Subject: Dancing robot toy for our web shop

Hello,

We sell toys online and want a small robot figure, with head, arms and legs, that plays a tune, flashes its lights and dances on a table or hard floor. It is for children of three and over. We expect to sell 200,000 a year. It is a cheap toy, so cost comes right after safety.

It should stand at least 180 mm tall and go into our stock carton, 150 x 100 x 220 mm inside, with some padding. Please keep it under 400 g with its batteries. The arms should swing out by about 90 degrees and the legs by about 25, roughly 80 times a minute, without the toy falling over. We want lights in the face, chest and hands.

It runs on three AA cells (IEC LR6, up to 14.5 x 50.5 mm) that a parent buys. The cover must need a tool, and its fixing must not get lost. One switch has to cut all power.

Most of our returns are toys that arrive broken or die in the first week. Children will hold a limb while it moves, put a cell in backwards and push the toy off the table. None of that should end its life. It also has to pass the abuse tests for toys: 0.45 N m of twist on a limb, a 90 N pull along an arm and a 67 N pull across a foot, each held for 10 seconds.

The factory is a plastics moulder that assembles toys by hand. It will accept one side slide in a mould, no more. Nobody solders on the final line, so any soldering has to be done earlier, at the benches.

Can you send us a design?

Kind regards,
Purchasing

**Design reasoning**

## What the dance and the tests ask

The carton sets the outline. I plan 135 mm across the hanging arms, 78 mm from toe to heel and 200 mm high, which leaves 15, 22 and 20 mm for padding. With cells I estimate 320 g.

The dance itself is light work. About 240 g rides on the hips, 34.5 mm above the ankles. With the legs out, each hip carries 0.24 x 9.81 / 2 x 34.5 x sin 24.4° = 17 N mm. I allow 40 N mm for friction and jerks, and 10 N mm at each shoulder. The abuse tests are far harder and size the limbs.

## Both feet stay on the floor

Lifting one foot at a time looks lively, but the shoe centres are 46 mm apart. The weight would have to stand over a shoe whose centre is 23 mm away and whose half width is 19.5 mm. Shoes wide enough to catch it would collide. So both feet roll apart sideways, each on two 12 mm rollers.

A leg rigid from hip to sole would end up on the shoe's edge at 24°. A levelling bar beside each strut makes a parallelogram with it and keeps the sole flat. The sole's edge is 0.8 + 19.5 x tan 2.5° = 1.65 mm off the floor, so it touches only after 4.8° of roll. Toe and heel catch the toy after about 2° of pitch.

## One motor for four limbs

Four motors would weigh 68 g and draw 1.2 A, each with its own gears. One motor turning a crank is cheaper and keeps the limbs in step.

The crank could rock a plate, so that one leg opens as the other shuts. One hip would then sit 34.5 x (1 - cos 24.4°) = 3.1 mm lower, and the body would lean by 3.8°. The levelling bars would pass that lean to the soles and use up most of the 4.8°. A plate that slides up and down moves both sides alike, and the body only dips.

The 5 mm throw gives a 10 mm stroke. Through 19 mm links, a 6.5 mm lever turns each arm by 89.8° and a 16 mm lever turns each leg by 24.4°.

## From 8,500 rpm to 82

A size 130 motor wound for 6 V runs at about 8,500 rpm on 4.5 V. Four spur stages, 10:30, 10:30, 10:32 and 10:36, reduce this by 103.7 to 82 rpm. At 0.7 mN m and 65% efficiency the crank gets 0.7 x 103.7 x 0.65 = 47 N mm.

On stroke averages, the hips ask 2 x 40 x 0.0426 rad/mm = 3.4 N of the plate and the shoulders 2 x 10 x 0.157 = 3.1 N. That is 6.5 N x 5 mm = 33 N mm. With friction in guides and pins I expect about 50, so the motor may slow a little; stalled, it would give about 170.

Acetal and nylon wheels alternate, so like never meshes with like. Crank pin and connecting rod are both plain nylon, though, under about 50 / 5 = 10 N. Their wear has to be tested, and one of them changed to another plastic if it is too high. The shafts are 2 mm steel in plain greased holes.

## When a child holds on

A sprung dog clutch between output gear and crank slips at about 70 N mm. It limits the last tooth force to 70 / 9 = 7.8 N, where a stalled motor would reach 19 N.

Near dead centre the crank can't be driven back, so the clutch can't help and the links take the twist. With an arm raised, its lever works at 4.6 mm: 450 / 4.6 = 97 N. At the link's eye that is 97 / ((7 - 3.9) x 1.6) = 20 MPa, which nylon bears. A sideways 67 N on an open foot loads its leg link more: 67 x 31.4 / 12 = 175 N, or 35 MPa. Plain nylon would bear that for ten seconds only, so the links are nylon with 30% glass, which still holds about 100 MPa when damp. The link's 3.6 mm pin is worse off than its eye: 175 x 1.5 / 4.6 mm³ = 57 MPa, which leaves 100 / 57 = 1.8.

Forward or back, the 67 N pull acts 52 mm below the hip. Just under the hip's hub the strut sees 67 x 47 / 59 mm³ = 53 MPa. Acetal yields near 65 MPa, a margin of only 1.2, so the struts are of the same glass-filled nylon, which leaves 100 / 53 = 1.9. Where strut and link meet, like runs on like, but greased and under only 40 / 12 = 3.3 N in the dance. Hip and ankle turn on 4 and 3 mm steel pins, knurled and pressed in up to a collar.

## Cells on the back

A 50.5 mm cell can't lie in a shoe, where only 24.5 mm is free between the rollers, and its wires would have to cross two joints. The three cells stand side by side on the back, 45 mm wide.

Lips beside the contacts stand 1.7 mm high and the contact's pip 1 mm. A plus pole, at least 1 mm high by IEC, bridges the 0.7 mm between and reaches the pip; a reversed cell's flat end doesn't. The door has two tabs and a screw with a thin neck, kept in the door by a clip.

The toy should draw 0.65 A at its peaks and 0.85 A while the clutch slips. The slide switch is rated 1.5 A, and a resettable fuse on the main board holds 1.1 A.

## Shells, lenses and their moulds

At this volume every plastic piece is injection moulded. Shells are ABS, mostly 1.4 to 2.3 mm thick, split so that both halves draw straight. Only the back of the torso, for the door's tab slots, and each strut, for its channel, need a slide.

The lenses are blue polycarbonate, which takes a fall better than acrylic. Those of head and chest are smooth outside, with diamonds on the inner face that spread the light of four 3 mm LEDs. Each hand tip holds one more.

The gearbox's back wall is also the chassis: it guides the slide plate and carries the front ends of the hip pins. That saves a frame. Twenty-nine screws are one size, 2.3 x 8, and those that close head and torso go in from behind, so the face stays clean.

## Wires through a fixed neck

A turning neck would twist eleven wires, so the head is fixed. Each hand's pair hangs in a loop between a sleeve in the arm and one on the chassis, which gives the swing its slack. Every lead is soldered on the bench and ends in a keyed plug. Each circuit has its own plug size; only the two hands can change places, and they are wired alike.

## Putting it together

Gearbox, arms, legs and back are built as groups. Gearbox, legs and arms go into the front of the torso. The links are pushed to the ends of their grooves and the rod into its fork, so all five pins stand under the slide plate's holes. The back closes the torso. The face goes on the neck, the leads are plugged in, and the back of the head shuts it. Cells and door come last. For repair, the same screws open it again.

## Check against the brief

- Carton and height: met, 135 x 78 x 200 mm in 150 x 100 x 220 mm, with 180 mm of height asked.
- Mass: 320 g estimated against 400 g; to be weighed.
- Swing: met, 89.8° and 24.4° against about 90° and 25°. Pace: 82 a minute calculated; to be tested.
- Staying upright: to be tested.
- Lights in face, chest and hands: met; brightness and sound to be tested.
- Tune and flashing: open. The speaker is there, but the chip that plays and flashes isn't in the model yet and must be chosen.
- Three AA cells, tool-only cover, captive fixing, one switch: met.
- Reversed cell: met by the lips.
- Held limb and table falls: to be tested.
- Twist and 90 N pull: to be tested.
- 67 N pull: missed, and the weakest point. Struts and leg links have a margin by the sums above, into which the notches at hub and pin must still be worked, but I estimate that leg shell, shoe and torso reach their lasting limit at about 70 N, without the usual margin. It depends on the leg shell's ribs standing close over the shoe, so the first mouldings must be pulled. Before release, leg shells, shoes and torso must all be made strong enough to carry 67 N with the usual margin, because a foot that breaks off would bare steel pins to a child. Still to be worked out are thicker walls and ribs that leave the legs room to swing, or a stronger plastic for these shells. The model doesn't have this strengthening yet.
- One slide a mould, no soldering on the final line: met.
- Cost: not costed; pieces, moulds and hand assembly must be priced before release.

I accept three smaller drawbacks. Both circuit boards are too narrow for a conveyor and must be made in panels. Only their screws locate them. Several screws sit in narrow wells and need a slim bit.

design.py (build123d, millimetres) builds the pieces and their assembly, and ends with product, the parts list, where each made piece names the folder of its shop programs. Its other words: bodies: what moves as one, the first standing still; joins: how the copies of a body hold; joints: a tree, each at 0 in the pose drawn; loops: pins that close a linkage; couples: gears, screws, belts and cables; springs: their two ends; cables: drawn only; order: each copy with the way it comes from, and how far; show: about six seconds of the product at work; yearly: how many are made in a year; spec: the ratings, loads, sizes and flows of such a product; drives: what moves each axis; tools: tool points with their payload. Part 1 of 3:

FILE: design.py
"""Dancing light-and-music toy robot. The face looks toward -y; +x is the robot's left."""
import math
from functools import cache
from itertools import accumulate

from build123d import *


# ---- Mouldings and screws
WALL = 1.6
DRAFT = 1  # degrees, on walls
RIB_DRAFT = 0.6  # degrees, on ribs and bosses
SHUT_DRAFT = 4  # degrees, on the edges of openings, where the mould's halves shut on each other
RIB = 1.1
FILLET, RIB_FILLET = WALL / 2, WALL / 4  # in the inside corners of walls and bosses, and at the roots of ribs
GATE_RELIEF = 0.6  # room for the scar of a gate, which stands up to 0.5 proud
PLAY = 0.2  # round a lens in its window, across a socket, and at each face of a gear
RUN_PLAY, SHAFT_PLAY = 0.3, 0.15  # across a running fit: moulding on moulding, and moulding on steel
LEAD_IN, PRESS = 0.4, 0.06  # the chamfer of a pin or its hole; by how much a bore is smaller than the knurled pin in it
SCREW_D, SCREW_HEAD_D, SCREW_HEAD_H = 2.3, 4.4, 1.9
WASHER_HEAD_D = 6.8
PILOT_D, CLEAR_D, BOSS_D = 1.84, 2.6, 4.6
WELL_D, WELL_OUTSIDE_D = 5, 7.4
WELL_FLOOR, SOCKET = 1.6, 1.2  # under the screw's head; how deep the boss enters the well's end
STUD_D, STUD_HEAD_D, STUD_HEAD_H = 2.2, 3.8, 1  # heat stakes
LENS_T, LENS_FLANGE, FLANGE_T = 1.7, 1.6, 1.2
LENS_ROOT = 14  # from the seam to where the drafted sides of a lens begin
FACET = 3.6  # across a diamond; the lenses are polished outside, and have their diamonds on the inner face
BOLD_FACET, FINE_FACET = 0.38, 0.2  # how high its point stands

# ---- Head: a barrel about x, round its own centre; profiles are (x, radius)
HEAD_Z = 160
BAND = ((0, 37.4), (10, 37.2), (20, 36.6), (29, 35.1), (35, 33), (39.8, 30.4))
CHEEK = ((0, 36.4), (10, 36.2), (20, 35.4), (29, 33.4), (37, 29.8), (42, 26.3), (46.8, 22))
CHEEK_STEP_AXIS, CHEEK_STEP_TIP = (7, 2), 70.5  # (y, z) and apex of the 45 degree cone that bevels the band down to the cheeks
BROW = [(19, 20.5), (25.5, 28), (28, 33), (28.5, 40)]
BROW_RISE, BROW_SHIFT = 0.5, 0.5  # all round, and so much more to the front
CHIN = [(18.5, -8), (21.5, -22), (26.5, -34), (26.5, -40)]
CHIN_SINK = 0.5
MOUTH = [(18.6, -16.6), (17, -22.6)]
MOUTH_SINK = 1.2
DIMPLE_AT, DIMPLE_R = (49.2, -18.3, -34.5), 15  # the ball that scoops each cheek
NECK_W, NECK_D = 47, 30
NECK_GATE_X, NECK_GATE = 17.5, (4, 1.2)  # each head shell is fed under its neck: place, width and depth
VISOR = [(20.2, 16), (25.4, 23.3), (36.4, 17.6), (38, -4.7)]
VISOR_CHIN = -11
VISOR_FACE = ((0, 38.1), (10, 37.9), (20, 37.2), (29, 35.4), (36, 32.1), (41, 28.8))
VISOR_STUDS = [(0, 19.4), (21, -12.8), (-21, -12.8)]
CROWN_W, CROWN_L, CROWN_R = 40, 40, 3
CROWN_FACE = ((0, 39.9), (8, 39.8), (14, 39.3), (18, 38.7), (21, 37.9), (25, 37))
CROWN_LEDGE_X, CROWN_LEDGE_Z = 6, 27
EAR_D = 41.6
EAR_FACE = ((0, 54.4), (6, 54.1), (12, 53.1), (16, 51.9), (19, 50.4), (20.7, 49))  # (radius, x)
EAR_FLANGE_D, EAR_FLANGE_X = 44.6, 41.7
HEAD_SCREWS = [(15, -19.5, 21.8), (28, -18, -19)]
EYE_X, EYE_Z = 15.5, 3
MAIN_BOARD_Y, MAIN_BOARD_SCREW = -22, (11, -15.5)  # it stands behind the visor and carries the eyes' lamps
MAIN_BOARD = [(17, -25), (23, -17), (23, 11)]
SPEAKER_Y, GRILLE_D, GRILLE_PITCH = 31, 2.6, 4.6

# ---- Torso: rows are (z, half width, depth in front of the seam)
TORSO = [(43.2, 2.6, 2.1), (43.9, 9.5, 7.5), (46, 17, 13.5), (49.5, 23.5, 19), (54.5, 29.5, 24), (60.5, 34.3, 27.8), (67, 37.5, 30.4), (74.5, 39.5, 32),
         (82, 40.2, 32.7), (90, 39.6, 32.7), (98, 37.9, 32.2), (105, 35.9, 31.1), (111, 33.8, 28.8), (115.4, 31, 25.4), (118, 27.9, 21.5), (119.3, 24.8, 17.8)]
TORSO_FULLNESS, BACK_DEPTH = 2.4, 0.84  # the back is flatter than the chest
TORSO_TOP = TORSO[-1][0]
PLATE = [(7, 49), (12, 52), (16.5, 57.5), (19.5, 66), (20.6, 74.6), (28, 77), (44, 86), (44, 110), (31.5, 110.8), (24.5, 112), (18.6, 112.3), (13.5, 108.7)]
PLATE_RISE = 1.1
COLLAR, COLLAR_SINK = [(13, 115.6), (17, 121)], 0.4
CHEST = [(16.6, 78), (26.3, 86.5), (26.3, 96), (18, 103.3)]
CHEST_RISE = 1.5
DISH_D, DISH_PITCH, DISH_Z, DISH_SINK = 7, 11.5, 71, 0.5  # three shallow dishes under the lens
CHEST_STUDS = [(11, 106.7), (-11, 106.7), (11, 74.6), (-11, 74.6)]
SPIGOT_W, SPIGOT_D, SPIGOT_LIP = 24, 18, 2.5  # the neck's core
SHOULDER = (42, 103.6)
CAP_R, CAP_RIM_Y, CAP_TOP_Y = 11.7, 7.8, 12.5
SLOT_Y, HIP_SLOT_Y = 3.1, 3.4  # half the width of the slots for arms and for legs
HIP_SLOT_X, HIP_SLOT_Z = 16.5, 69
WAIST_SCREW = (33, -7, 75.4)
CHASSIS_SCREWS = [(13, -15, 57.5), (18, -16.5, 110)]

# ---- Battery bay, for three cells IEC LR6 (AA), 14.5 x 50.5 at most
CELL_D, CELL_L, CELL_PITCH, CELL_Y = 14.3, 50.3, 15, 23.3
PACK_W, PACK_BOTTOM, PACK_TOP = 49.6, 57.8, 117.2
PACK_SEAM_Y, PACK_Y, PACK_R = 25, 32.6, 7.5
BAY_W, BAY_FLOOR_Y, BAY_WALL = 45.6, 16, 1.45
BAY_BOTTOM, BAY_TOP = PACK_BOTTOM + 2, PACK_TOP - 2
CONTACT_T, CONTACT_H, CONTACT_W, CONTACT_R = 0.4, 13, 13.6, 2.5
PIP_D, PIP_H = 2.6, 0.6  # a contact's pip meets a plus pole or centres a spring
LIP_TOP = 1.7  # the lips that hold a contact stand higher than its pip: a plus pole reaches it, a reversed cell's flat end doesn't
TAG_W, TAG_L, TAG_R, TAG_HOLE_D = 3.4, 5, 0.6, 1.1
TAG_HOLE = 1.7 - CONTACT_H / 2 - TAG_L
TAG_BEND, TAG_BEND_AT = 30, -CONTACT_H / 2 - BAY_WALL - 0.15  # behind the floor of the bay, which locks the contact in
CELL_SPRING_D, CELL_SPRING_WIRE, CELL_SPRING_FREE = 5.5, 0.5, 7.5
CELL_SPRING_L = BAY_TOP - BAY_BOTTOM - 2 * CONTACT_T - PIP_H - CELL_L
CONTACT_Y = BAY_FLOOR_Y + CONTACT_H / 2
DOOR_TABS, DOOR_TAB_W, DOOR_TAB_L, DOOR_TAB_T = (CELL_PITCH / 2, -CELL_PITCH / 2), 5, 1.7, 1.3
DOOR_SCREW, DOOR_BOSS_D, DOOR_EAR_W, DOOR_EAR_T = (14.5, 23.6, 53.6), 6.8, 7.6, 1.4
DOOR_NECK_D, DOOR_NECK_L, DOOR_THREAD_L = 1.5, 7, 5  # the neck is longer than ear, clip and thread together, so the screw comes clear of its boss and stays in the door
CLIP_D, CLIP_T = 4, 0.4  # E-clip DIN 6799 1.5, on the neck
DOOR_SEAT_Y = DOOR_SCREW[1] + DOOR_NECK_L
SWITCH_AT = (-3, 15.9, 53.2)  # the face of its plate
SWITCH_PLATE, SWITCH_BODY, SWITCH_LEVER = (19.6, 5.8, 0.4), (10.6, 5.6, 5), (3, 3, 4.5)
SWITCH_HOLES, SWITCH_TRAVEL = 15, 3

# ---- Arm, round its pivot, with the forearm upright
ARM_HANG = 7  # degrees inward as it hangs
ARM_SWING = 90
DISC_T = 2.9  # of each half
FOREARM_X = 14.7
FOREARM = [(-30.8, 10.2), (-26, 11.7), (-20, 12.3), (-14.5, 11.7), (-10.8, 10.5)]  # (z, radius)
FOREARM_TOP = (-8, 7)
UPPER_ARM_AT, UPPER_ARM, UPPER_ARM_LEAN = (12.5, -9), (9, 14), 20
CUFF = [(-0.5, -15), (-0.5, -26), (12.5, -28.6), (12.5, -10.9)]  # from the forearm's axis
CUFF_SLOTS = [(2, -20.7, 8, 2.3), (5.8, -20.4, 9.6, 2.7)]  # x, z, length, width
CUFF_RISE, RIDGE_RISE, RIDGE_W = 0.6, 1.1, 8
HAND_D, HAND_Z, HAND_RIBS = 14.2, -34.6, 16
HAND_FLANGE_D, HAND_FLANGE_Z, ARM_HUB_D = 17, -29.2, 8
HAND_KEY_W = 2.7  # a rib in each half of the arm stands in a notch of the hand's flange
ARMPIT_RIB = [(1.5, -10), (5.6, -9.8), (5.2, -17)]  # backs the corner that a pull on the hand strains most
ARM_SCREW, ARM_PEG = (FOREARM_X, -3.5, -18.5), (15.5, -5.8)

# ---- Leg and foot, round the middle of the sole
HIP, ANKLE_Z = (23, 62), 27.5
LEG_SWING = 25
LEVEL_OFFSET = (8, 5)  # from the strut's pivots to the levelling bar's
STRUT_W, STRUT_Y, STRUT_WEB, CHANNEL_Y = 10, 3.1, 2, 1.6  # a channel that opens outward and hides the levelling bar; half its depth, outside and inside
HIP_PIN_D, HIP_PIN_Y, HIP_HUB_D, HIP_HUB_Y, HIP_BOSS_D = 4, (-12, 14), 8.4, 8, 7.8  # the pin runs in the chassis and in the back shell
ANKLE_PIN_D, ANKLE_PIN_Y, ANKLE_HUB_D, ANKLE_HUB_Y = 3, 12.2, 6.4, 6  # half the length of pin and hub
LEVEL_BAR = [(-3.4, 0), (-3.4, -7), (-10.7, -14.5), (-10.7, -26), (-2.1, -36.1), (2.3, -33.3), (-2.7, -24.5), (-2.7, -14.5), (2.5, -7.5), (3.7, 0)]
LEVEL_EYE_D, LEVEL_HUB_D = 7.8, 5.6
SOLE_Z, SOLE_RISE = 0.8, 2.5  # degrees from the rollers to each side: the edges stay off the floor over all the play of the leg's pivots
SHOE = [(SOLE_Z, -39.8, 38, 19.5, 3.4), (6, -39.5, 37.7, 19.4, 3.4), (11, -38.8, 37, 19.2, 3.3), (16, -37.2, 35.8, 18.5, 3.2), (20.5, -34.7, 34, 17, 3.1),
        (24.3, -31.4, 31.5, 14.6, 3), (27.4, -27.5, 28, 11, 3), (29.4, -23.3, 24, 6.5, 3), (30.2, -20, 20.5, 2.4, 3)]  # z, toe, heel, half width, fullness
SHOE_WALL = 2.3  # the toe cap is thinner by its step
TOE_STEP, TOE_CREASE = 1, (-10, 28.5, 12.3, 38)  # the crease lies on a cone: y of its axis, radius, z there, slope
SHOE_SCREWS = [(-27, 9.6), (27, 9.6)]
SADDLE_Y, SADDLE_Z = 12.7, 23.4
ROLLER_D, ROLLER_W, ROLLER_Y = 12, 6, (-15, 15.5)
PIN_D, PIN_L, PIN_COLLAR_Z = 2, 10, 2.2  # roller axles and the levelling bars' pins
PIN_BORE, LEVEL_BORE = PIN_D - PRESS, PIN_D - PRESS / 3  # glass-filled nylon stretches less
COLLAR_SIZE, COLLAR_HEIGHT = 1.6, 0.33  # of the collar that a pin is pressed in up to, in pin diameters
LEG = [(7, -29.5, 33, 22.3, 22.8), (14, -28.5, 32, 22, 22.8), (20, -26.7, 30, 21, 22.5), (25.5, -24.3, 27.3, 19.3, 21.8), (31, -21, 23.7, 16.8, 20.7),
       (36, -17.3, 19.6, 13.9, 19), (41, -12.8, 14.6, 10.8, 16.8), (46, -8.6, 9.7, 7.8, 14.1), (52, -4.6, 5, 4.6, 10.6)]  # z, front, back, width inside, width outside
LEG_FULLNESS = 2.7
LEG_SIDE = [(-11.8, 8.3), (16.5, 8.3), (18.5, 22), (22, 29.6), (31, 31), (31, 58), (-29, 58), (-29, 31), (-19.5, 29.4), (-14.3, 21.5)]  # the shell from the side, (y, z)
LEG_TOP_Z, LEG_TOP_SLOPE = 43, 30.5  # where the slanted top crosses the seam
LEG_OPENING_IN, LEG_OPENING_OUT, LEG_OPENING_Y = 10, 10.2, 3.3
TONGUE_W, TONGUE_TOP, TONGUE_RISE = 21, 40.5, 1.6
DISC_AT, DISC_RINGS = (1.5, 20.5), [(23, 1.6), (16.5, 3.4)]  # diameter, rise
LEG_VENTS = [[(-7.5, 40.5), (-5, 45)], [(-1, 40.5), (3.5, 42.5)], [(1.5, 36.3), (8, 38.5)], [(8.5, 33.3), (12.5, 34.6)]]  # (y, z) of both ends
LEG_PANEL = (-6, 11, 17, 23)  # the recess on the inner side: y, y, z, z
LEG_SCREWS, LEG_WELL_X = [(-10.3, 34.2), (11.3, 34.2)], 7.6  # from there on the wells are open upward, which leaves no feather edge
LEG_PEGS, LEG_PEG_D = [(-5, 15), (8, 15)], 3.6

# ---- Drive and boards, in the front view (x, z) and in layers (y, y)
MODULE, PINION_TEETH, WHEEL_TEETH, TOOTH_SHIFT, BACKLASH = 0.5, 10, (30, 30, 32, 36), 0.3, 0.07  # the play of the bores adds to the backlash
MOTOR_AT, MOTOR_Y, CRANK_AT = (0, 105), -14.3, (0, 77.5)
SECOND_GEAR_WAY = -27  # degrees, from the first gear
PINION_Y, OUTPUT_Y = (-20.8, -16.3), (-10.2, -6.9)
PINION_D, PINION_NOSE_D, BORE_FLOOR = 6, 3.8, 1.1  # its teeth are short enough to pass the motor's hole; pinion and crank are pressed on until the shaft meets their floor
GEAR_Y = [(-20.9, -19, -16), (-18, -16, -11.6), (-14.6, -12.2, -6.8)]  # front, back of the wheel, back of the pinion; between two wheels is room for a gate scar and the play of both
GEAR_GATE_R, GATE_GROOVE_W = 3.4, 2.6  # from a wheel's axis to its gate; the groove in the cover that the first wheel's gate scar runs in
SHAFT_D, SHAFT_L, SHAFT_FRONT = 2, 14, (-22.8, -21.6, -18.3)
OUTPUT_SHAFT_Y, COLLAR_Y, COLLAR_D = (-21.6, -1.2), (-17.2, -16.2), 4.2
CLUTCH_SPRING_D, CLUTCH_SPRING_WIRE, CLUTCH_SPRING_FREE, DOG_H = 4.2, 0.6, 8.9, 0.8
CRANK_THROW, CRANK_D, CRANK_HUB_D, ROD_L = 5, 14.4, 8, 11
GEARBOX = [(-11.5, 66), (21.8, 66), (21.8, 92), (6, 110), (-5.5, 110), (-11.5, 100)]
GEARBOX_WALL, GEARBOX_SCREWS = 1.3, [(0, 110.9), (-9.9, 67.6), (21.1, 72.5)]  # the first stands on the motor's pocket
CHASSIS = [(16, 53), (27, 56.8), (34.3, 65.6), (34.3, 70.2), (28.7, 72), (28.7, 78.2), (33.4, 80.4), (33.4, 95.4), (28.7, 98), (28.7, 107), (23, 107), (23, 114.6)]
COVER_Y, CHASSIS_Y, LEVER_Y, LINK_Y, SLIDE_Y, LEVEL_Y = (-22.8, -21.2), (-4.9, -3.3), (-STRUT_Y, -0.1), (0.2, 1.8), (2, 4.2), (-1.4, 1.4)
GUIDES = [(11, 83.5), (-11, 83.5), (0, 62)]
LINK_L, LINK_PIN_D, LINK_EYE_D, LINK_END_D, LINK_W = 19, 3.6, 7, 5.6, 4.6
STUB_D, STUB_L, GROOVE_W, RAIL_Y = 3, 2, 3.6, -0.2  # a link's stub lies in a groove of the chassis, whose end holds it in place for the slide plate; the top of the groove's rails
ARM_LEVER, ARM_LEVER_WAY, ARM_LINK_X = 6.5, 116, 30  # length, degrees at rest, and where its link meets the slide plate
LEG_LEVER, LEG_LEVER_WAY, LEG_LINK_X = 16, 138, 24
CHEST_BOARD, CHEST_BOARD_Y, CHEST_BOARD_Z, BOARD_T = (38, 21), -24.8, 87.5, 1
CHEST_BOARD_SCREWS, CHEST_LAMP, CHEST_PADS = [(-5, -6), (15, -6)], (9.5, 3.5), (-8, 8)  # from the board's middle
BOARD_R, LED_PITCH, LED_HOLE = 1.5, 2.54, 0.9
WIRE_D, SLEEVE_L, SLEEVE_WALL = 0.8, 5, 0.3
SLEEVE_W, SLEEVE_T = 2 * (WIRE_D + SLEEVE_WALL) + 0.2, WIRE_D + 2 * SLEEVE_WALL + 0.1  # as shrunk on a pair of wires
CHASSIS_SLEEVE, ARM_SLEEVE_Z = (26.9, 102), -(ARM_HUB_D + SLEEVE_W) / 2 - 0.05
# Each lead's socket on the main board: series, ways, and its place as seen from the back. Only the two hands, which are wired alike, can change places.
SOCKETS = {"left hand": ("ZH", 2, (-10, -20.8)), "right hand": ("ZH", 2, (10, -20.8)), "motor": ("PH", 2, (-13, -8.5)), "speaker": ("PicoBlade", 2, (13, -9.5)),
           "chest": ("PH", 3, (0, -20.8)), "supply": ("XH", 2, (0, -11))}

# ---- Bought units, to their makers' sizes
MOTOR_D, MOTOR_FLATS, MOTOR_L, MOTOR_BOSS_D, MOTOR_BOSS_H, MOTOR_SHAFT_L, MOTOR_TAG_X = 20.1, 15.1, 25, 6.1, 1.6, 9, 6.6
# JST and Molex: pitch, pin, hole, length beyond the pins, width, height, height when plugged, the body's offset from the pins, tail
SERIES = {"XH": (2.5, 0.64, 1, 4.9, 5.75, 7, 9.8, 0.55, 3.4), "PH": (2, 0.5, 0.75, 3.9, 4.5, 6, 8, 0.55, 3.4),
          "ZH": (1.5, 0.5, 0.73, 3, 3.5, 4.5, 5.6, 0.45, 2.7), "PicoBlade": (1.25, 0.32, 0.5, 3, 3.2, 4.2, 5.7, -0.45, 2.3)}
SOCKET_WALL, SOCKET_FLOOR, SOCKET_KEY = 0.6, 1.6, 1.2
SPEAKER_D, SPEAKER_H, SPEAKER_RIM, SPEAKER_RIM_H, SPEAKER_TRAY, SPEAKER_FLOOR, SPEAKER_CUP, SPEAKER_VENT = 28, 5, 2, 0.6, 2.6, 22, 13.5, 2.2


# ---------------------------------------------------------------- Shapes that the pieces share
def tan(degrees):
    return math.tan(math.radians(degrees))


def polar(centre, radius, degrees):
    return centre[0] + radius * math.cos(math.radians(degrees)), centre[1] + radius * math.sin(math.radians(degrees))


def bearing(a, b):
    return math.degrees(math.atan2(b[1] - a[1], b[0] - a[0]))


def both_sides(points):
    """The points and their mirror images across x = 0."""
    return [(side * p[0], *p[1:]) for p in points for side in (1, -1)]


def symmetric(half):
    """A whole outline from its +x half."""
    return [*half, *[(-x, z) for x, z in reversed(half)]]


def outline(points, corner=0):
    area = sum(a[0] * b[1] - b[0] * a[1] for a, b in zip(points, [*points[1:], points[0]]))
    with BuildSketch() as sketch:
        Polygon(*(points if area > 0 else points[::-1]), align=None)
        if corner:
            fillet(sketch.vertices(), corner)
    return sketch.face()


def panel(u0, u1, v0, v1, corner=0):
    return outline([(u0, v0), (u1, v0), (u1, v1), (u0, v1)], corner)


def disc(centre, d):
    return Pos(*centre) * Face(Wire.make_circle(d / 2))


def bar(points, width):
    """A round-ended strip through the points."""
    with BuildSketch() as sketch:
        for a, b in zip(points, points[1:]):
            with Locations(((a[0] + b[0]) / 2, (a[1] + b[1]) / 2)):
                SlotCenterToCenter(math.dist(a, b), width, rotation=bearing(a, b))
    return sketch.face()


def tapered_bar(a, a_width, b, b_width):
    """A strip between two round ends of different sizes."""
    turn = math.degrees(math.acos((a_width - b_width) / 2 / math.dist(a, b)))
    (a0, a1), (b0, b1) = [[polar(at, width / 2, bearing(a, b) + side * turn) for side in (1, -1)] for at, width in ((a, a_width), (b, b_width))]
    with BuildSketch() as sketch:
        with BuildLine():
            ThreePointArc(a0, polar(a, a_width / 2, bearing(b, a)), a1)
            Line(a1, b1)
            ThreePointArc(b1, polar(b, b_width / 2, bearing(a, b)), b0)
            Line(b0, a0)
        make_face()
    return sketch.face()


def grown(face, by):
    return Face(face.outer_wire().offset_2d(by, kind=Kind.ARC if by > 0 else Kind.INTERSECTION))


def prism(face, start, stop, draft=0):
    """The face, which has its true size at z = start, drawn out to z = stop; draft narrows it on the way."""
    way = Vector(0, 0, abs(stop - start))
    face = face if face.normal_at().Z > 0 else -face
    solid = Solid.extrude_taper(face, way, draft) if draft else Solid.extrude(face, way)
    return Pos(0, 0, start) * (solid if stop > start else solid.mirror(Plane.XY))


def along_y(face, start, stop, draft=0):
    """A prism of an outline (x, z) in the front view."""
    return Plane.XZ.location * prism(face, -start, -stop, draft)


def along_x(face, start, stop, draft=0):
    """A prism of an outline (y, z) in the side view."""
    return Plane.YZ.location * prism(face, start, stop, draft)


def block(x0, x1, y0, y1, z0, z1):
    return Solid.make_box(abs(x1 - x0), abs(y1 - y0), abs(z1 - z0), Plane((min(x0, x1), min(y0, y1), min(z0, z1))))


def turned(points):
    """A solid of revolution about z from its profile (radius, z)."""
    return Solid.revolve(Plane.XZ.location * outline(points), 360, Axis.Z)


def peg(d, tip, root, draft=RIB_DRAFT):
    """A round post on the z axis, d across at its tip and wider toward its root."""
    return turned([(0, tip), (d / 2, tip), (d / 2 + abs(root - tip) * tan(draft), root), (0, root)])


def pivot(d, tip, root, lead=LEAD_IN):
    """A round pin on the z axis, with a lead-in at its tip."""
    return turned([(0, tip), (d / 2 - lead, tip), (d / 2, tip + math.copysign(lead, root - tip)), (d / 2, root), (0, root)])


def bore(d, mouth, floor, lead=LEAD_IN, draft=0):
    """A round hole on the z axis, d across at its floor, with a lead-in at its mouth."""
    inward, r = math.copysign(1, floor - mouth), d / 2 + (abs(floor - mouth) - lead) * tan(draft)
    return turned([(0, mouth - inward / 20), (r + lead, mouth - inward / 20), (r + lead, mouth), (r, mouth + inward * lead), (d / 2, floor), (0, floor)])


def facing(point, way):
    """A place whose z axis points that way."""
    return Plane(origin=point, z_dir=way).location


def to_back(x, y, z):
    return Pos(x, y, z) * Rot(-90, 0, 0)


def to_front(x, y, z):
    return Pos(x, y, z) * Rot(90, 0, 0)


def boss(length):
    """A screw boss with its tip on z = 0; the screw comes from +z."""
    return peg(BOSS_D, 0, -length)


def post(length):
    """A screw boss that something turns or slides on."""
    return turned([(0, 0), (BOSS_D / 2 - 0.3, 0), (BOSS_D / 2, -0.3), (BOSS_D / 2 + length * tan(RIB_DRAFT), -length), (0, -length)])


def pilot(depth, d=PILOT_D):
    return turned([(0, 0.5), (d / 2 + 0.25, 0.5), (d / 2 + 0.25, 0), (d / 2, -0.4), (d / 2 - (depth - 0.4) * tan(RIB_DRAFT), -depth), (0, -depth)])


def well(length):
    """The tube that sinks a screw's head down to its boss, and whose end is the boss's socket."""
    return peg(WELL_OUTSIDE_D, -SOCKET, length)


def well_bore(length):
    socket = (BOSS_D + PLAY) / 2
    return turned([(0, -SOCKET - 0.1), (socket + 0.35, -SOCKET - 0.1), (socket, -SOCKET + 0.3), (socket, 0), (CLEAR_D / 2, 0), (CLEAR_D / 2, WELL_FLOOR),
                   (WELL_D / 2, WELL_FLOOR), (WELL_D / 2 + length * tan(RIB_DRAFT), length + 1), (0, length + 1)])


def arch(z, a0, a1, height, fullness, tilt):
    """Half a superellipse at height z, from y = a0 to a1 at the parting, out to x = height. It leans in for draft, and begins just past x = 0."""
    middle, half, rise = (a0 + a1) / 2, (a1 - a0) / 2, height + OVERRUN
    lean = min(tan(1.5) * rise, half / 2)
    fine = []
    for k in range(121):
        turn = k * math.pi / 120
        up = abs(math.sin(turn)) ** (2 / fullness) if 0 < k < 120 else 0
        across = math.copysign(abs(math.cos(turn)) ** (2 / fullness), math.cos(turn))
        fine.append((rise * up - OVERRUN, middle + (half - lean * up) * across))
    run = [0, *accumulate(math.dist(a, b) for a, b in zip(fine, fine[1:]))]
    spans = 16 if fullness > 2.9 else 12
    points = [[between(list(zip(run, column)), run[-1] * k / spans) for column in zip(*fine)] for k in range(spans + 1)]
    points = [Vector(x, y, z + tilt * x) for x, y in points]
    ends = [Vector(way * rise, -lean, way * tilt * rise).normalized() * (run[-1] / spans) for way in (1, -1)]
    return Wire([Edge.make_spline(points, ends, parameters=list(range(spans + 1)), scale=False), Edge.make_line(points[-1], points[0])])


def half_body(rows, past=0, rise=RIB_DRAFT):
    """A smooth half body on the +x side through rows (z, y0, y1, height, fullness); its flat bottom and top are drafted."""
    tilts = [tan(rise), *[0] * (len(rows) - 2), -tan(DRAFT)]
    return Solid.make_loft([arch(*row, tilt) for row, tilt in zip(rows, tilts)]).split(Plane.YZ.offset(-past))


def sunk(profile, by):
    """A profile (along, radius) moved inward square to itself."""
    moved = []
    for k, (a, r) in enumerate(profile):
        (a0, r0), (a1, r1) = profile[max(k - 1, 0)], profile[min(k + 1, len(profile) - 1)]
        slope = math.atan2(r1 - r0, a1 - a0) if a else 0
        moved.append((a + by * math.sin(slope), r - by * math.cos(slope)))
    return moved


def between(table, at):
    """The second column of a table where its first is at."""
    (a0, v0), (a1, v1) = next((pair for pair in zip(table, table[1:]) if at <= pair[1][0]), table[-2:])
    return v0 + (v1 - v0) * (at - a0) / (a1 - a0)


def diamonds(height, face, rise):
    """A block under the surface z = height(u, v), a little larger than the face, with its top cut into diamonds."""
    step, size = FACET / 2, face.bounding_box()
    us, vs = [range(math.floor(low / step - 0.1), math.ceil(high / step + 0.1) + 1) for low, high in ((size.min.X, size.max.X), (size.min.Y, size.max.Y))]
    steep = lambda u, v: min(1 + ((height(u + 1, v) - height(u - 1, v)) ** 2 + (height(u, v + 1) - height(u, v - 1)) ** 2) / 4, 1.8)  # keeps the cut as bold on a slope
    spot = {(i, j): Vector(i * step, j * step, height(i * step, j * step) + rise * steep(i * step, j * step) * (0.5 if i % 2 == j % 2 else -0.5)) for i in us for j in vs}
    faces = []
    for i in us[:-1]:
        for j in vs[:-1]:
            a, b, c, d = spot[i, j], spot[i + 1, j], spot[i + 1, j + 1], spot[i, j + 1]
            faces += [(a, b, d), (b, c, d)] if (i + j) % 2 == 0 else [(a, b, c), (a, c, d)]
    rims = [[spot[i, vs[0]] for i in us], [spot[us[-1], j] for j in vs], [spot[i, vs[-1]] for i in us[::-1]], [spot[us[0], j] for j in vs[::-1]]]
    low = lambda p: Vector(p.X, p.Y, 0)
    faces += [(*rim[::-1], low(rim[0]), low(rim[-1])) for rim in rims] + [[low(rim[0]) for rim in rims[::-1]]]
    return Solid(Shell([Face(Wire.make_polygon(corners)) for corners in faces]))


def fitted(features, wall_middle, side):
    """Bosses and ribs, cut off in the middle of the wall of a half shell that lies in the block side."""
    outside = side - wall_middle
    return [max((feature - outside).solids(), key=lambda solid: solid.volume) for feature in features]


def inside_corners(edges):
    """Those edges of the piece in hand in which two faces meet in a sharp inside corner."""
    chosen, sides = set(edges), {}
    for face in faces():
        for edge in face.edges():
            if edge in chosen:
                sides.setdefault(edge, []).append((face.normal_at(edge @ 0.5), edge % 0.5))
    return [edge for edge, pair in sides.items() if len(pair) == 2 and pair[0][0].cross(pair[1][0]).dot(pair[0][1]) < -0.2]


OVERRUN = 0.6
FRONT, BACK, OUTWARD = block(-90, 90, -90, 0, -90, 150), block(-90, 90, 0, 90, -90, 150), block(0, 90, -90, 90, -90, 150)


# ---------------------------------------------------------------- The skin: one solid for each cover, and the same sunk by its wall
@cache
def barrel(profile, inset=0):
    """A body of revolution about x, with its seam at the back."""
    half = sunk(profile, inset)
    points, (end, radius) = [(-x, r) for x, r in half[:0:-1]] + half, half[-1]
    with BuildPart() as part:
        with BuildSketch():
            with BuildLine():
                Spline(*points)
                Polyline(points[-1], (end + 3, radius - 8), (end + 3, 0), (-end - 3, 0), (-end - 3, radius - 8), points[0])
            make_face()
        revolve(axis=Axis.X)
    return part.solid()


NECK_FLOOR = TORSO_TOP + 0.05 - HEAD_Z


def neck(inset):
    tube = prism(bar([((NECK_D - NECK_W) / 2, 0), ((NECK_W - NECK_D) / 2, 0)], NECK_D - 2 * inset), NECK_FLOOR - 2, -15)
    return tube.split(Plane((0, 0, NECK_FLOOR + inset), z_dir=(0, tan(DRAFT), 1)))


@cache
def head_skin(inset=0):
    """The face side of the head; the back is its mirror image."""
    tip = CHEEK_STEP_TIP - inset * math.sqrt(2)
    bevel = Pos(0, *CHEEK_STEP_AXIS) * Rot(90, 0, 0) * Rot(0, 90, 0) * turned([(0, -50), (tip - 50, -50), (tip, 0), (tip - 50, 50), (0, 50)]).rotate(Axis.Z, 180)
    with BuildPart() as skin:
        add(barrel(BAND, inset))
        add(bevel, mode=Mode.INTERSECT)
        add(barrel(CHEEK, inset))
        add(neck(inset))
        add(Pos(0, 1 if inset else 0, 0) * FRONT, mode=Mode.INTERSECT)
    return skin.solid()


@cache
def torso_skin(inset=0, back=False):
    """Half the torso; with an inset it reaches past the seam."""
    low, high = TORSO[0][0], TORSO_TOP
    middle, width, depth = (low + high) / 2, max(row[1] for row in TORSO), max(row[2] for row in TORSO) * (BACK_DEPTH if back else 1)
    rows = []
    for z, w, d in TORSO:
        w, d = w * (1 - inset / width), d * (BACK_DEPTH if back else 1) * (1 - inset / depth)
        rows.append((middle + (z - middle) * (1 - 2 * inset / (high - low)), -w, w, d, TORSO_FULLNESS))
    return Rot(0, 0, 90 if back else -90) * half_body(rows, 0.4 * bool(inset))


def cap(side, inset=0):
    """The front dome of a shoulder."""
    r, top = CAP_R - inset, CAP_TOP_Y - inset
    with BuildPart() as dome:
        with BuildSketch(Plane.XZ) as profile:
            with BuildLine():
                Polyline((0, top), (0, 1), (r + 0.1, 1), (r, CAP_RIM_Y - inset / 2), (r - 0.8, CAP_RIM_Y + 0.6 - inset / 2))
                TangentArc((0, top), (r - 0.8, CAP_RIM_Y + 0.6 - inset / 2), tangent=(1, 0))
            make_face()
            if inset:
                fillet(profile.vertices().sort_by_distance((r, CAP_RIM_Y - inset / 2, 0))[0], WALL)
        revolve(axis=Axis.Z)
    return to_front(side * SHOULDER[0], 0, SHOULDER[1]) * Rot(0, 0, 90 + 90 * side) * dome.solid()


def forearm(inset=0):
    """The barrel of the forearm; a negative inset gives the face of its plates."""
    side = [(r - inset, z) for z, r in FOREARM]
    side[0] = (side[0][0] + 0.35 * max(inset, 0), side[0][1] + max(inset, 0))
    top = (FOREARM_TOP[1] - inset / 2, FOREARM_TOP[0] - inset)
    with BuildPart() as part:
        with BuildSketch(Plane.XZ):
            with BuildLine():
                Spline(*side)
                Polyline(side[-1], top, (0, top[1] + 1), (0, side[0][1] - 0.7), side[0])
            make_face()
        revolve(axis=Axis.Z)
    return Pos(FOREARM_X, 0, 0) * Rot(0, 0, 90) * part.solid()


@cache
def arm_skin(inset=0):
    """The front of the arm with its shoulder disc, clear of the cap."""
    with BuildPart() as upper:
        with BuildSketch(Plane.XZ):
            Ellipse(UPPER_ARM[0] - inset, UPPER_ARM[1] - inset)
            split(bisect_by=Plane.YZ)
        revolve(axis=Axis.Z)
    with BuildPart() as skin:
        add(Pos(UPPER_ARM_AT[0], 0, UPPER_ARM_AT[1]) * Rot(0, -UPPER_ARM_LEAN, 0) * Rot(0, 0, 90) * upper.solid())
        add(forearm(inset))
        add(to_front(0, 0, 0) * Rot(0, 0, 180) * peg(2 * (CAP_R + 0.4 + inset), DISC_T - inset, 16, DRAFT), mode=Mode.SUBTRACT)
        add(to_front(0, 0, 0) * Rot(0, 0, 180) * peg(2 * (CAP_R - inset), DISC_T - inset, -3, 0))
        add(Pos(0, 1 if inset else 0, 0) * FRONT, mode=Mode.INTERSECT)
    return skin.solid()


@cache
def shoe_skin(inset=0):
    """The +x half of a shoe."""
    low, high = SHOE[0][0], SHOE[-1][0]
    half, width = (SHOE[0][2] - SHOE[0][1]) / 2, SHOE[0][3]
    rows = [((low + high) / 2 + (z - (low + high) / 2) * (1 - 2 * inset / (high - low)), toe * (1 - inset / half), heel * (1 - inset / half), w * (1 - inset / width), n)
            for z, toe, heel, w, n in SHOE]
    return half_body(rows, 0.4 * bool(inset), SOLE_RISE)


def leg_top(inset=0, outer=True):
    """All that lies above the slanted top of a leg shell's +x half."""
    slope = LEG_TOP_SLOPE if outer else -LEG_TOP_SLOPE
    return Pos(0, 0, LEG_TOP_Z) * Rot(0, -slope, 0) * block(-50, 50, -50, 50, -inset, 40)


@cache
def leg_skin(inset=0, outer=True):
    """Half the bell of a leg shell, drawn on the +x side."""
    rows = [(z, front + 1.2 * inset, back - 1.2 * inset, (wide if outer else narrow) - 1.1 * inset, LEG_FULLNESS) for z, front, back, narrow, wide in LEG]
    return half_body(rows, 0.4 * bool(inset))


def leg_side(inset=0):
    """The side outline of a leg shell, which leaves arches open over toe and heel."""
    side = outline(LEG_SIDE, 2.5)
    return along_x(grown(side, -inset) if inset else side, -1, 30, DRAFT)


def leg_room(inset, outer):
    ceiling = Pos(0, 0, LEG_TOP_Z - inset * 1.15) * Rot(0, DRAFT, 0) * block(-50, 50, -50, 50, 0, 40) if outer else leg_top(inset, False)
    return (leg_skin(inset, outer) & leg_side(inset)) - ceiling


# ---------------------------------------------------------------- Head
def visor_outline():
    with BuildSketch() as sketch:
        with BuildLine():
            left = [(-x, z) for x, z in VISOR]
            Polyline(*VISOR[::-1], *left)
            ThreePointArc(left[-1], (0, VISOR_CHIN), VISOR[-1])
        make_face()
        fillet(sketch.vertices(), 1.8)
    return sketch.face()


def crown_outline():
    """Widest on the seam, so that the notch in each shell has draft."""
    x, y = CROWN_W / 2, CROWN_L / 2
    with BuildSketch() as sketch:
        Polygon((x - 0.3, -y), (x + 0.2, 0), (x - 0.3, y), (0.3 - x, y), (-x - 0.2, 0), (0.3 - x, -y), align=None)
        fillet([corner for corner in sketch.vertices() if abs(corner.Y) > 1], CROWN_R)
    return sketch.face()


def lens_window(face, draft=RIB_DRAFT):
    """The opening for a lens that goes in from behind."""
    return along_y(grown(face, PLAY), -LENS_ROOT, -45, draft)


def ear_seats():
    """Each is bevelled where it passes the fillet in front of the lens's flange."""
    r, jaw = EAR_D / 2 + PLAY, EAR_FLANGE_X + FLANGE_T
    seat = Rot(0, 90, 0) * Rot(0, 0, 90) * turned([(0, 35), (r, 35), (r, jaw - 0.5), (r + FILLET, jaw - 0.5), (r + FILLET, jaw - 0.2), (r, jaw + FILLET - 0.2), (r, 52), (0, 52)])
    return [seat, seat.mirror(Plane.YZ)]


def crown_notch():
    return prism(grown(crown_outline(), PLAY), CROWN_LEDGE_Z + 1, 45)


def neck_hole(more=0):
    half = (SPIGOT_W + PLAY) / 2 + more
    return along_y(panel(-half, half, NECK_FLOOR - 1, NECK_FLOOR + 3), 0, -(SPIGOT_D + PLAY) / 2 - more, SHUT_DRAFT)


def brow_skin():
    return Pos(0, -BROW_SHIFT, 0) * barrel(BAND, -BROW_RISE)


@cache
def head_shell():
    """What the two head shells have in common, as the front one has it."""
    jaws = [along_y(panel(x0, x1, -32, 32), -30, 0, RIB_DRAFT) for x0, x1 in ((EAR_FLANGE_X - 1.8, EAR_FLANGE_X + 0.02), (EAR_FLANGE_X + FLANGE_T - 0.02, 47))]  # hold an ear's flange
    ledges = [along_y(panel(x - 0.85, x + 0.85, CROWN_LEDGE_Z - 4, CROWN_LEDGE_Z + 0.05), -31, -CROWN_L / 2 + 1.5, RIB_DRAFT) for x in (CROWN_LEDGE_X, -CROWN_LEDGE_X)]
    with BuildPart() as shell:
        add(head_skin())
        add(brow_skin() & along_y(outline(symmetric(BROW)), 0, -45, RIB_DRAFT))
        add(head_skin(WALL), mode=Mode.SUBTRACT)
        fillet([edge for edge in inside_corners(shell.edges()) if max(abs(end.X) for end in edge.vertices()) < NECK_W / 2 + 0.1 and edge.center().Z < 0], FILLET)  # the neck
        add(fitted([*jaws, *[jaw.mirror(Plane.YZ) for jaw in jaws], *ledges], head_skin(WALL / 2), FRONT))
        fillet(inside_corners(shell.edges(Select.NEW)), RIB_FILLET)
        add(neck_hole(), mode=Mode.SUBTRACT)
        chamfer([edge for edge in shell.edges(Select.NEW) if edge.length > 2 * WALL], RIB_FILLET)  # clears the fillets of the neck's core
        add([*ear_seats(), crown_notch()], mode=Mode.SUBTRACT)
    return shell.part


def stakes(places, seat, back, middle):
    """For a lens that is heat-staked behind a front shell: the pads with their studs, and the heads that the staking forms."""
    studs, heads = [], []
    for x, z in places:
        y = back.find_intersection_points(Axis((x, -60, z), (0, 1, 0)))[0][0].Y
        end = y + STUD_HEAD_H + 0.6
        pad = to_back(x, end, z) * peg(STUD_HEAD_D + 0.4, 0, -14) - seat
        studs.append(pad + to_back(x, end, z) * peg(STUD_D, 0, -13))
        heads.append(along_y(disc((x, z), STUD_HEAD_D), end, -45) & back)
    return fitted(studs, middle, FRONT), heads


@cache
def visor_stakes():
    return stakes(VISOR_STUDS, barrel(CHEEK, WALL + 0.2), barrel(CHEEK, WALL + 0.2 + FLANGE_T), head_skin(WALL / 2))


@cache
def head_front_moulding():
    joints = [to_back(*at) for at in both_sides(HEAD_SCREWS)]
    board = [to_back(x, MAIN_BOARD_Y, z) for x, z in both_sides([MAIN_BOARD_SCREW])]
    with BuildPart() as shell:
        add(head_shell())
        add(fitted([along_y(grown(outline(symmetric(MOUTH)), 1.2), -45, -20, RIB_DRAFT) - Pos(0, MOUTH_SINK - 0.2, 0) * barrel(BAND, WALL)], head_skin(WALL / 2), FRONT))
        add(fitted([place * boss(20) for place in joints[:2] + board], head_skin(WALL / 2), FRONT))
        fillet(inside_corners(shell.edges(Select.NEW)), FILLET)
        add(fitted([place * boss(20) for place in joints[2:]], head_skin(WALL / 2), FRONT))  # these stand in the step of the cheeks
        add(along_y(outline(symmetric(CHIN)), -NECK_D / 2 - 1, -45) - Pos(0, CHIN_SINK, 0) * barrel(BAND), mode=Mode.SUBTRACT)
        add(along_y(outline(symmetric(MOUTH), 0.6), -20, -45) - Pos(0, MOUTH_SINK, 0) * barrel(BAND), mode=Mode.SUBTRACT)
        add([Pos(*at) * Solid.make_sphere(DIMPLE_R) for at in both_sides([DIMPLE_AT])], mode=Mode.SUBTRACT)
        add(lens_window(visor_outline()), mode=Mode.SUBTRACT)
        add(visor_stakes()[0])
        add([*[place * pilot(7.8) for place in joints], *[place * pilot(8.5) for place in board]], mode=Mode.SUBTRACT)
    return shell.part


def make_head_front():
    with BuildPart() as shell:
        add(head_front_moulding())
        add(visor_stakes()[1])
    return shell.part


def make_head_rear():
    joints = [to_back(*at) for at in both_sides(HEAD_SCREWS)]
    rim, cone = (SPEAKER_D + PLAY) / 2, SPEAKER_D / 2 - SPEAKER_RIM
    seat = to_back(0, SPEAKER_Y, 0) * turned([(cone - 0.1, 9), (cone + 0.1, 0), (rim, 0), (rim + 0.25, -1.6), (rim + 1.3, -1.6), (rim + 1.5, 9)])
    grille = [(GRILLE_PITCH * (i + j / 2), GRILLE_PITCH * j * math.sqrt(3) / 2) for i in range(-2, 3) for j in range(-2, 3) if abs(i + j) <= 2]
    with BuildPart() as shell:
        add(head_shell().mirror(Plane.XZ))
        add(fitted([seat, *[place * well(55) for place in joints]], head_skin(WALL / 2).mirror(Plane.XZ), BACK))
        fillet(inside_corners(shell.edges(Select.NEW)), FILLET)
        add([*[place * well_bore(60) for place in joints], *[along_y(disc(at, GRILLE_D), SPEAKER_Y, 45) for at in grille]], mode=Mode.SUBTRACT)
    return shell.part


def lens_tray(face, ears, seat, back, outside, inner_height, facet):
    """A lens that looks along +z: a plate with diamonds behind it, on a rim, with a flange between the bodies seat and back."""
    hollow = grown(face, -1.4)
    with BuildSketch() as flange:
        add(grown(face, LENS_FLANGE))
        for at in ears:
            add(disc(at, STUD_HEAD_D + 2))
    with BuildPart() as tray:
        add(prism(flange.face(), LENS_ROOT, 45) & seat)
        add(prism(face, LENS_ROOT, 45, RIB_DRAFT) & outside)
        add(back, mode=Mode.SUBTRACT)
        add(prism(hollow, LENS_ROOT - 1, 45, RIB_DRAFT) & diamonds(inner_height, hollow, facet), mode=Mode.SUBTRACT)
        for at in ears:
            add(prism(disc(at, STUD_D + PLAY), 0, 45), mode=Mode.SUBTRACT)
    return tray.part


def barrel_height(profile):
    return lambda u, v: math.sqrt(max(between(profile, abs(u)) ** 2 - v * v, 100))


UPRIGHT = Plane.XZ.location  # turns a lens from +z to face the front


def make_visor():
    bodies = [UPRIGHT.inverse() * body for body in (barrel(CHEEK, WALL + 0.2), barrel(CHEEK, WALL + 0.2 + FLANGE_T), barrel(VISOR_FACE))]
    with BuildPart() as lens:
        add(UPRIGHT * lens_tray(visor_outline(), VISOR_STUDS, *bodies, barrel_height(sunk(VISOR_FACE, LENS_T)), BOLD_FACET))
    return lens.part

def make_crown_lens():
    bodies = barrel(BAND, WALL + 0.05), barrel(BAND, WALL + 0.05 + FLANGE_T), barrel(CROWN_FACE)
    with BuildPart() as lens:
        add(lens_tray(crown_outline(), [], *bodies, barrel_height(sunk(CROWN_FACE, LENS_T)), FINE_FACET))
    return lens.part


def ear_room(inside):
    """The hollow of an ear lens: its wall runs into the faceted dome with a fillet."""
    r, mouth = EAR_D / 2 - WALL, EAR_FLANGE_X - 1
    corner = (r, between(inside, r) - FINE_FACET)
    top = polar(corner, 10, bearing(inside[-1], inside[-2]) - 10)
    with BuildPart() as room:
        with BuildSketch(Plane.XZ) as profile:
            Polygon((0, mouth), (r + (corner[1] - mouth) * tan(DRAFT), mouth), corner, top, (0, top[1]), align=None)
            fillet(profile.vertices().sort_by_distance((*corner, 0))[0], WALL)
        revolve(axis=Axis.Z)
    return room.part


def make_ear_lens():
    """About z, at its distance from the middle of the head."""
    r, flange, top = EAR_D / 2, EAR_FLANGE_D / 2, EAR_FLANGE_X + FLANGE_T
    inside = sunk(EAR_FACE, LENS_T)
    with BuildPart() as lens:
        with BuildSketch(Plane.XZ) as profile:
            with BuildLine():
                Spline(*EAR_FACE, tangents=[(1, 0), (1, -1)])
                Polyline(EAR_FACE[-1], (r, top), (flange, top), (flange, EAR_FLANGE_X), (0, EAR_FLANGE_X), EAR_FACE[0])
            make_face()
            fillet(profile.vertices().sort_by_distance((r, top, 0))[0], FILLET)
        revolve(axis=Axis.Z)
        add(ear_room(inside) & diamonds(lambda u, v: between(inside, math.hypot(u, v)), disc((0, 0), EAR_D), FINE_FACET), mode=Mode.SUBTRACT)
    return lens.part


# ---------------------------------------------------------------- Torso
SPIGOT_TOP = TORSO_TOP + 2 * WALL + 0.35


def spigot(inset=0):
    """The neck's core with the flange that the head closes round, on the front shell."""
    half, flange_z = SPIGOT_W / 2, TORSO_TOP + WALL + 0.15
    if inset:
        return along_y(panel(inset - half, half - inset, TORSO_TOP - 4, flange_z + 4), 0.4, inset - SPIGOT_D / 2, SHUT_DRAFT)
    core = along_y(panel(-half, half, TORSO_TOP - 1.4, flange_z + 1.4), 0, -SPIGOT_D / 2, SHUT_DRAFT)
    return core + along_y(panel(-half - SPIGOT_LIP, half + SPIGOT_LIP, flange_z, SPIGOT_TOP), 0, -SPIGOT_D / 2 - SPIGOT_LIP, DRAFT)


def seam_notches(back):
    """Where arms and legs pass through the seam, and, hidden under the neck, the room for the head's gate scars. All widen toward the seam."""
    notches = [*[(disc(at, 2 * CAP_R + 0.8), SLOT_Y) for at in both_sides([SHOULDER])], *[(panel(side * HIP_SLOT_X, side * 45, 35, HIP_SLOT_Z), HIP_SLOT_Y) for side in (1, -1)]]
    half, depth = NECK_GATE[0] / 2 + GATE_RELIEF, NECK_GATE[1] + GATE_RELIEF
    notches.append((panel(NECK_GATE_X - half, NECK_GATE_X + half, TORSO_TOP - GATE_RELIEF + 0.1, TORSO_TOP + 0.5), depth))
    return [along_y(face, depth if back else -depth, 0, -SHUT_DRAFT) for face, depth in notches]


def neck_roots(edges):
    """The corners of the neck's core with the torso and with its flange."""
    return [edge for edge in inside_corners(edges) if all(abs(end.X) < SPIGOT_W / 2 + 0.1 and abs(end.Y) < SPIGOT_D / 2 + 0.1 and end.Z > TORSO_TOP - 0.5 for end in edge.vertices())]


def torso_fittings(inset, back):
    """Shoulder caps and neck core of a shell, or the room inside them."""
    solids = [*[cap(side, inset) & Pos(0, 0.4 * bool(inset), 0) * FRONT for side in (1, -1)], spigot(inset)]
    return [solid.mirror(Plane.XZ) for solid in solids] if back else solids


def chest_outline():
    return outline(symmetric(CHEST), 2)


def chest_seat(behind=0):
    return Pos(0, 0.1 + behind, 0) * torso_skin(WALL)


@cache
def chest_stakes():
    return stakes(CHEST_STUDS, chest_seat(), chest_seat(FLANGE_T + 0.1), torso_skin(WALL / 2))


SHOULDER_SCREW = (SHOULDER[0], SLOT_Y + SOCKET, SHOULDER[1])


@cache
def torso_front_moulding():
    joints = [to_back(*at) for at in both_sides([WAIST_SCREW, *CHASSIS_SCREWS])]
    pivots = [to_back(*at) for at in both_sides([SHOULDER_SCREW])]
    with BuildPart() as shell:
        add(torso_skin())
        add(Pos(0, -PLATE_RISE, 0) * torso_skin(0.35) & along_y(outline(symmetric(PLATE)), -2, -45))
        add([along_y(disc((DISH_PITCH * k, DISH_Z), DISH_D), -20, -45) - Pos(0, DISH_SINK - PLATE_RISE, 0) * torso_skin(0.35) for k in (-1, 0, 1)], mode=Mode.SUBTRACT)
        add(along_y(outline(symmetric(COLLAR)), 2 - NECK_D / 2, -45) - Pos(0, COLLAR_SINK, -COLLAR_SINK) * torso_skin(), mode=Mode.SUBTRACT)
        add(torso_fittings(0, False))
        fillet(neck_roots(shell.edges()), RIB_FILLET)
        add(torso_skin(WALL), mode=Mode.SUBTRACT)
        add(torso_fittings(WALL, False), mode=Mode.SUBTRACT)
        add([*seam_notches(False), lens_window(chest_outline())], mode=Mode.SUBTRACT)
        add(fitted([place * boss(20) for place in joints], torso_skin(WALL / 2), FRONT))
        fillet(inside_corners(shell.edges(Select.NEW)), FILLET)
        add([place * (post(10) + peg(6.8, -SHOULDER_SCREW[1] - DISC_T - 0.1, 1.2 - SHOULDER_SCREW[1] - CAP_TOP_Y)) for place in pivots])  # the arm turns on the post and bears on its shoulder
        fillet(inside_corners(shell.edges(Select.NEW)), FILLET)
        add(chest_stakes()[0])
        add([*[place * pilot(depth) for place, depth in zip(joints, (9.5, 9.5, 7.2, 7.2, 7.2, 7.2))], *[place * pilot(14) for place in pivots]], mode=Mode.SUBTRACT)
    return shell.part


def make_torso_front():
    with BuildPart() as shell:
        add(torso_front_moulding())
        add(chest_stakes()[1])
    return shell.part


def make_chest_lens():
    face, widths, depths = chest_outline(), [row[:2] for row in TORSO], [row[::2] for row in TORSO]
    inner_height = lambda x, z: CHEST_RISE - LENS_T - 0.2 + between(depths, z) * max(1 - (abs(x) / between(widths, z)) ** TORSO_FULLNESS, 0.05) ** (1 / TORSO_FULLNESS)
    bodies = [UPRIGHT.inverse() * body for body in (chest_seat(), chest_seat(FLANGE_T + 0.1), Pos(0, -CHEST_RISE, 0) * torso_skin())]
    with BuildPart() as lens:
        add(UPRIGHT * lens_tray(face, CHEST_STUDS, *bodies, inner_height, BOLD_FACET))
    return lens.part


def pack(inset=0):
    """The battery pack on the back as seen from above."""
    return prism(panel(inset - PACK_W / 2, PACK_W / 2 - inset, -20, PACK_Y - inset, PACK_R - inset), 40, 125)


def bay(wall=0):
    """The room for the cells, or that with a share of its walls."""
    mouth = panel(-BAY_W / 2 - wall - 0.26, BAY_W / 2 + wall + 0.26, BAY_BOTTOM - wall - 0.26, BAY_TOP + wall + 0.26, wall + 0.6 if wall else 0)
    room = along_y(mouth, BAY_FLOOR_Y + 24.8, BAY_FLOOR_Y - wall, RIB_DRAFT)
    floor = room.faces().sort_by(Axis.Y)[0].edges()
    return room.fillet(wall, floor) if wall else room.fillet(FILLET, floor.filter_by(Axis.Z))  # the contacts seat in the corners at its ends


def switch_panel(wall=0):
    x, _, z = SWITCH_AT
    return panel(x - SWITCH_PLATE[0] / 2 - 0.4 - wall, x + SWITCH_PLATE[0] / 2 + 0.4 + wall, z - SWITCH_PLATE[1] / 2 - 0.6 - wall, z + SWITCH_PLATE[1] / 2 + 0.6 + 1.7 * wall)


def tab_slots():
    """Through the top of the pack, for the door's tabs; one slide forms both."""
    front, back = PACK_Y - WALL - DOOR_TAB_T - PLAY, PACK_Y - WALL + PLAY
    slots = [prism(panel(x - DOOR_TAB_W / 2 - RUN_PLAY, x + DOOR_TAB_W / 2 + RUN_PLAY, front, back), PACK_TOP + 2, BAY_TOP, RIB_DRAFT) for x in DOOR_TABS]
    return prism(panel(-CELL_PITCH, CELL_PITCH, front - 1, back + 1), 140, PACK_TOP + 2, RIB_DRAFT) + slots


# Each end of the bay: its z, the way into the bay, and the middles of its bridge and of its terminal.
BAY_ENDS = [(BAY_TOP, -1, -CELL_PITCH / 2, CELL_PITCH), (BAY_BOTTOM, 1, CELL_PITCH / 2, -CELL_PITCH)]
SWITCH_STUDS = [(SWITCH_AT[0] + side * SWITCH_HOLES / 2, SWITCH_AT[2]) for side in (1, -1)]
SWITCH_STUD_Y = SWITCH_AT[1] - SWITCH_PLATE[2]
HIP_AXES = [to_back(x, 0, z) for x, z in both_sides([HIP])]
HIP_SOCKET_Y = HIP_HUB_Y + COLLAR_HEIGHT * HIP_PIN_D + SHAFT_PLAY  # the hip pin's collar bears here


@cache
def torso_rear_moulding():
    x, y, z = SWITCH_AT
    middle = torso_skin(WALL / 2, True)
    with BuildPart() as shell:
        add(torso_skin(0, True))
        add(torso_fittings(0, True))
        fillet(neck_roots(shell.edges()), RIB_FILLET)
        hump = along_y(panel(-PACK_W / 2 - 0.2, PACK_W / 2 + 0.2, PACK_BOTTOM - 0.2, PACK_TOP + 0.2, 2), 3, 34, RIB_DRAFT) & pack(-0.3).moved(Pos(0, -0.3, 0))
        door_room = along_y(panel(-40, 40, 40, BAY_TOP + 0.35), 34, PACK_SEAM_Y, RIB_DRAFT)
        add(hump - door_room)
        fillet(inside_corners(shell.edges(Select.NEW)), FILLET)
        add([along_y(switch_panel(WALL), 4, y + WALL, RIB_DRAFT), to_back(*DOOR_SCREW) * peg(DOOR_BOSS_D, 0, -12)])
        add(torso_skin(WALL, True), mode=Mode.SUBTRACT)
        add(torso_fittings(WALL, True), mode=Mode.SUBTRACT)
        add(seam_notches(True), mode=Mode.SUBTRACT)
        add(bay(BAY_WALL) & block(-40, 40, 0, PACK_SEAM_Y - 0.3, 40, 125))
        fillet(inside_corners(shell.edges(Select.NEW)), FILLET)
        add(fitted([along_y(switch_panel(WALL - 0.1), 30, y, RIB_DRAFT)], middle, BACK))
        add([*fitted([to_back(*at) * well(35) for at in both_sides([WAIST_SCREW])], middle, BACK), *[to_back(*at) * well(CAP_TOP_Y - at[1] - 1.2) for at in both_sides([SHOULDER_SCREW])]])
        fillet(inside_corners(shell.edges(Select.NEW)), FILLET)
        add(fitted([place * peg(HIP_BOSS_D, HIP_SOCKET_Y, 25) for place in HIP_AXES], middle, BACK))
        fillet(inside_corners(shell.edges(Select.NEW)), RIB_FILLET)
        add([place * bore(HIP_PIN_D + SHAFT_PLAY, HIP_SOCKET_Y, HIP_PIN_Y[1] + 0.7, 2 * LEAD_IN) for place in HIP_AXES], mode=Mode.SUBTRACT)
        add([bay(), along_y(switch_panel(), 2, y, RIB_DRAFT), along_y(switch_panel(), 30, y + WALL, RIB_DRAFT)], mode=Mode.SUBTRACT)
        for end, way, bridge, terminal in BAY_ENDS:  # lips that hold the contacts, and the slots for their tags
            near, far = end + way * (CONTACT_T + SHAFT_PLAY), end + way * LIP_TOP
            edges = [(bridge + side * ((CELL_PITCH + CONTACT_W) / 2 - 0.8), side) for side in (1, -1)] + [(terminal + side * (CONTACT_W / 2 - 0.8), side) for side in (1, -1)]
            for edge, side in edges:
                add(along_y(panel(edge, edge + side * 2, near, far), BAY_FLOOR_Y - 0.5, PACK_SEAM_Y - 1, RIB_DRAFT))
            for post in (math.copysign(CELL_PITCH / 2, terminal), 1.5 * CELL_PITCH, -1.5 * CELL_PITCH):  # stops for their edges
                add(along_y(panel(post - 0.68, post + 0.68, end - way * 0.5, end + way * (CONTACT_T + 0.8)), BAY_FLOOR_Y - 0.5, PACK_SEAM_Y - 1.1, RIB_DRAFT))
            add([block(tag - TAG_W / 2 - 0.3, tag + TAG_W / 2 + 0.3, BAY_FLOOR_Y - 3, BAY_FLOOR_Y + 0.1, end - way * 0.02, end + way * 1.2) for tag in (bridge, terminal)], mode=Mode.SUBTRACT)
        add([along_y(panel(at - 0.7, at + 0.7, BAY_BOTTOM + 8, BAY_TOP - 8), BAY_FLOOR_Y - 0.5, BAY_FLOOR_Y + 3, RIB_DRAFT) for at in (CELL_PITCH / 2, -CELL_PITCH / 2)])
        fillet(inside_corners(shell.edges(Select.NEW)), RIB_FILLET)
        add(along_y(disc(MOTOR_AT, 5) - disc(MOTOR_AT, 2.6), BAY_FLOOR_Y - 1, MOTOR_Y + MOTOR_L + 1.5 + RUN_PLAY))  # keeps the motor in its pocket
        fillet(inside_corners(shell.edges(Select.NEW)), RIB_FILLET)
        add([along_y(disc(at, STUD_D), y + 0.5, SWITCH_STUD_Y - STUD_HEAD_H) for at in SWITCH_STUDS])
        slot = panel(x - (SWITCH_LEVER[0] + SWITCH_TRAVEL + 1) / 2, x + (SWITCH_LEVER[0] + SWITCH_TRAVEL + 1) / 2, z - 2, z + 2, 0.5)
        add([tab_slots(), along_y(slot, y - 1, y + 3), to_back(*DOOR_SCREW) * pilot(DOOR_THREAD_L + 1)], mode=Mode.SUBTRACT)
        add([to_back(*at) * well_bore(40) for at in both_sides([WAIST_SCREW, SHOULDER_SCREW])], mode=Mode.SUBTRACT)
    return shell.part


def switch_stake_heads():
    return [along_y(disc(at, STUD_HEAD_D), SWITCH_STUD_Y, SWITCH_STUD_Y - STUD_HEAD_H) for at in SWITCH_STUDS]


def make_torso_rear():
    with BuildPart() as shell:
        add(torso_rear_moulding())
        add(switch_stake_heads())
    return shell.part


def door_room(inset):
    return along_y(panel(-40, 40, PACK_BOTTOM + inset, 125), PACK_SEAM_Y - 1, 34, RIB_DRAFT) & pack(inset)


def clip_pocket():
    """Under the door's ear: the screw's thread draws back into it, and the clip goes in from below."""
    x, y, z = DOOR_SCREW
    return along_y(bar([(x, z - DOOR_EAR_W), (x, z + 1.3)], CLIP_D + 1.2), y - 0.5, DOOR_SEAT_Y - DOOR_EAR_T, SHUT_DRAFT)
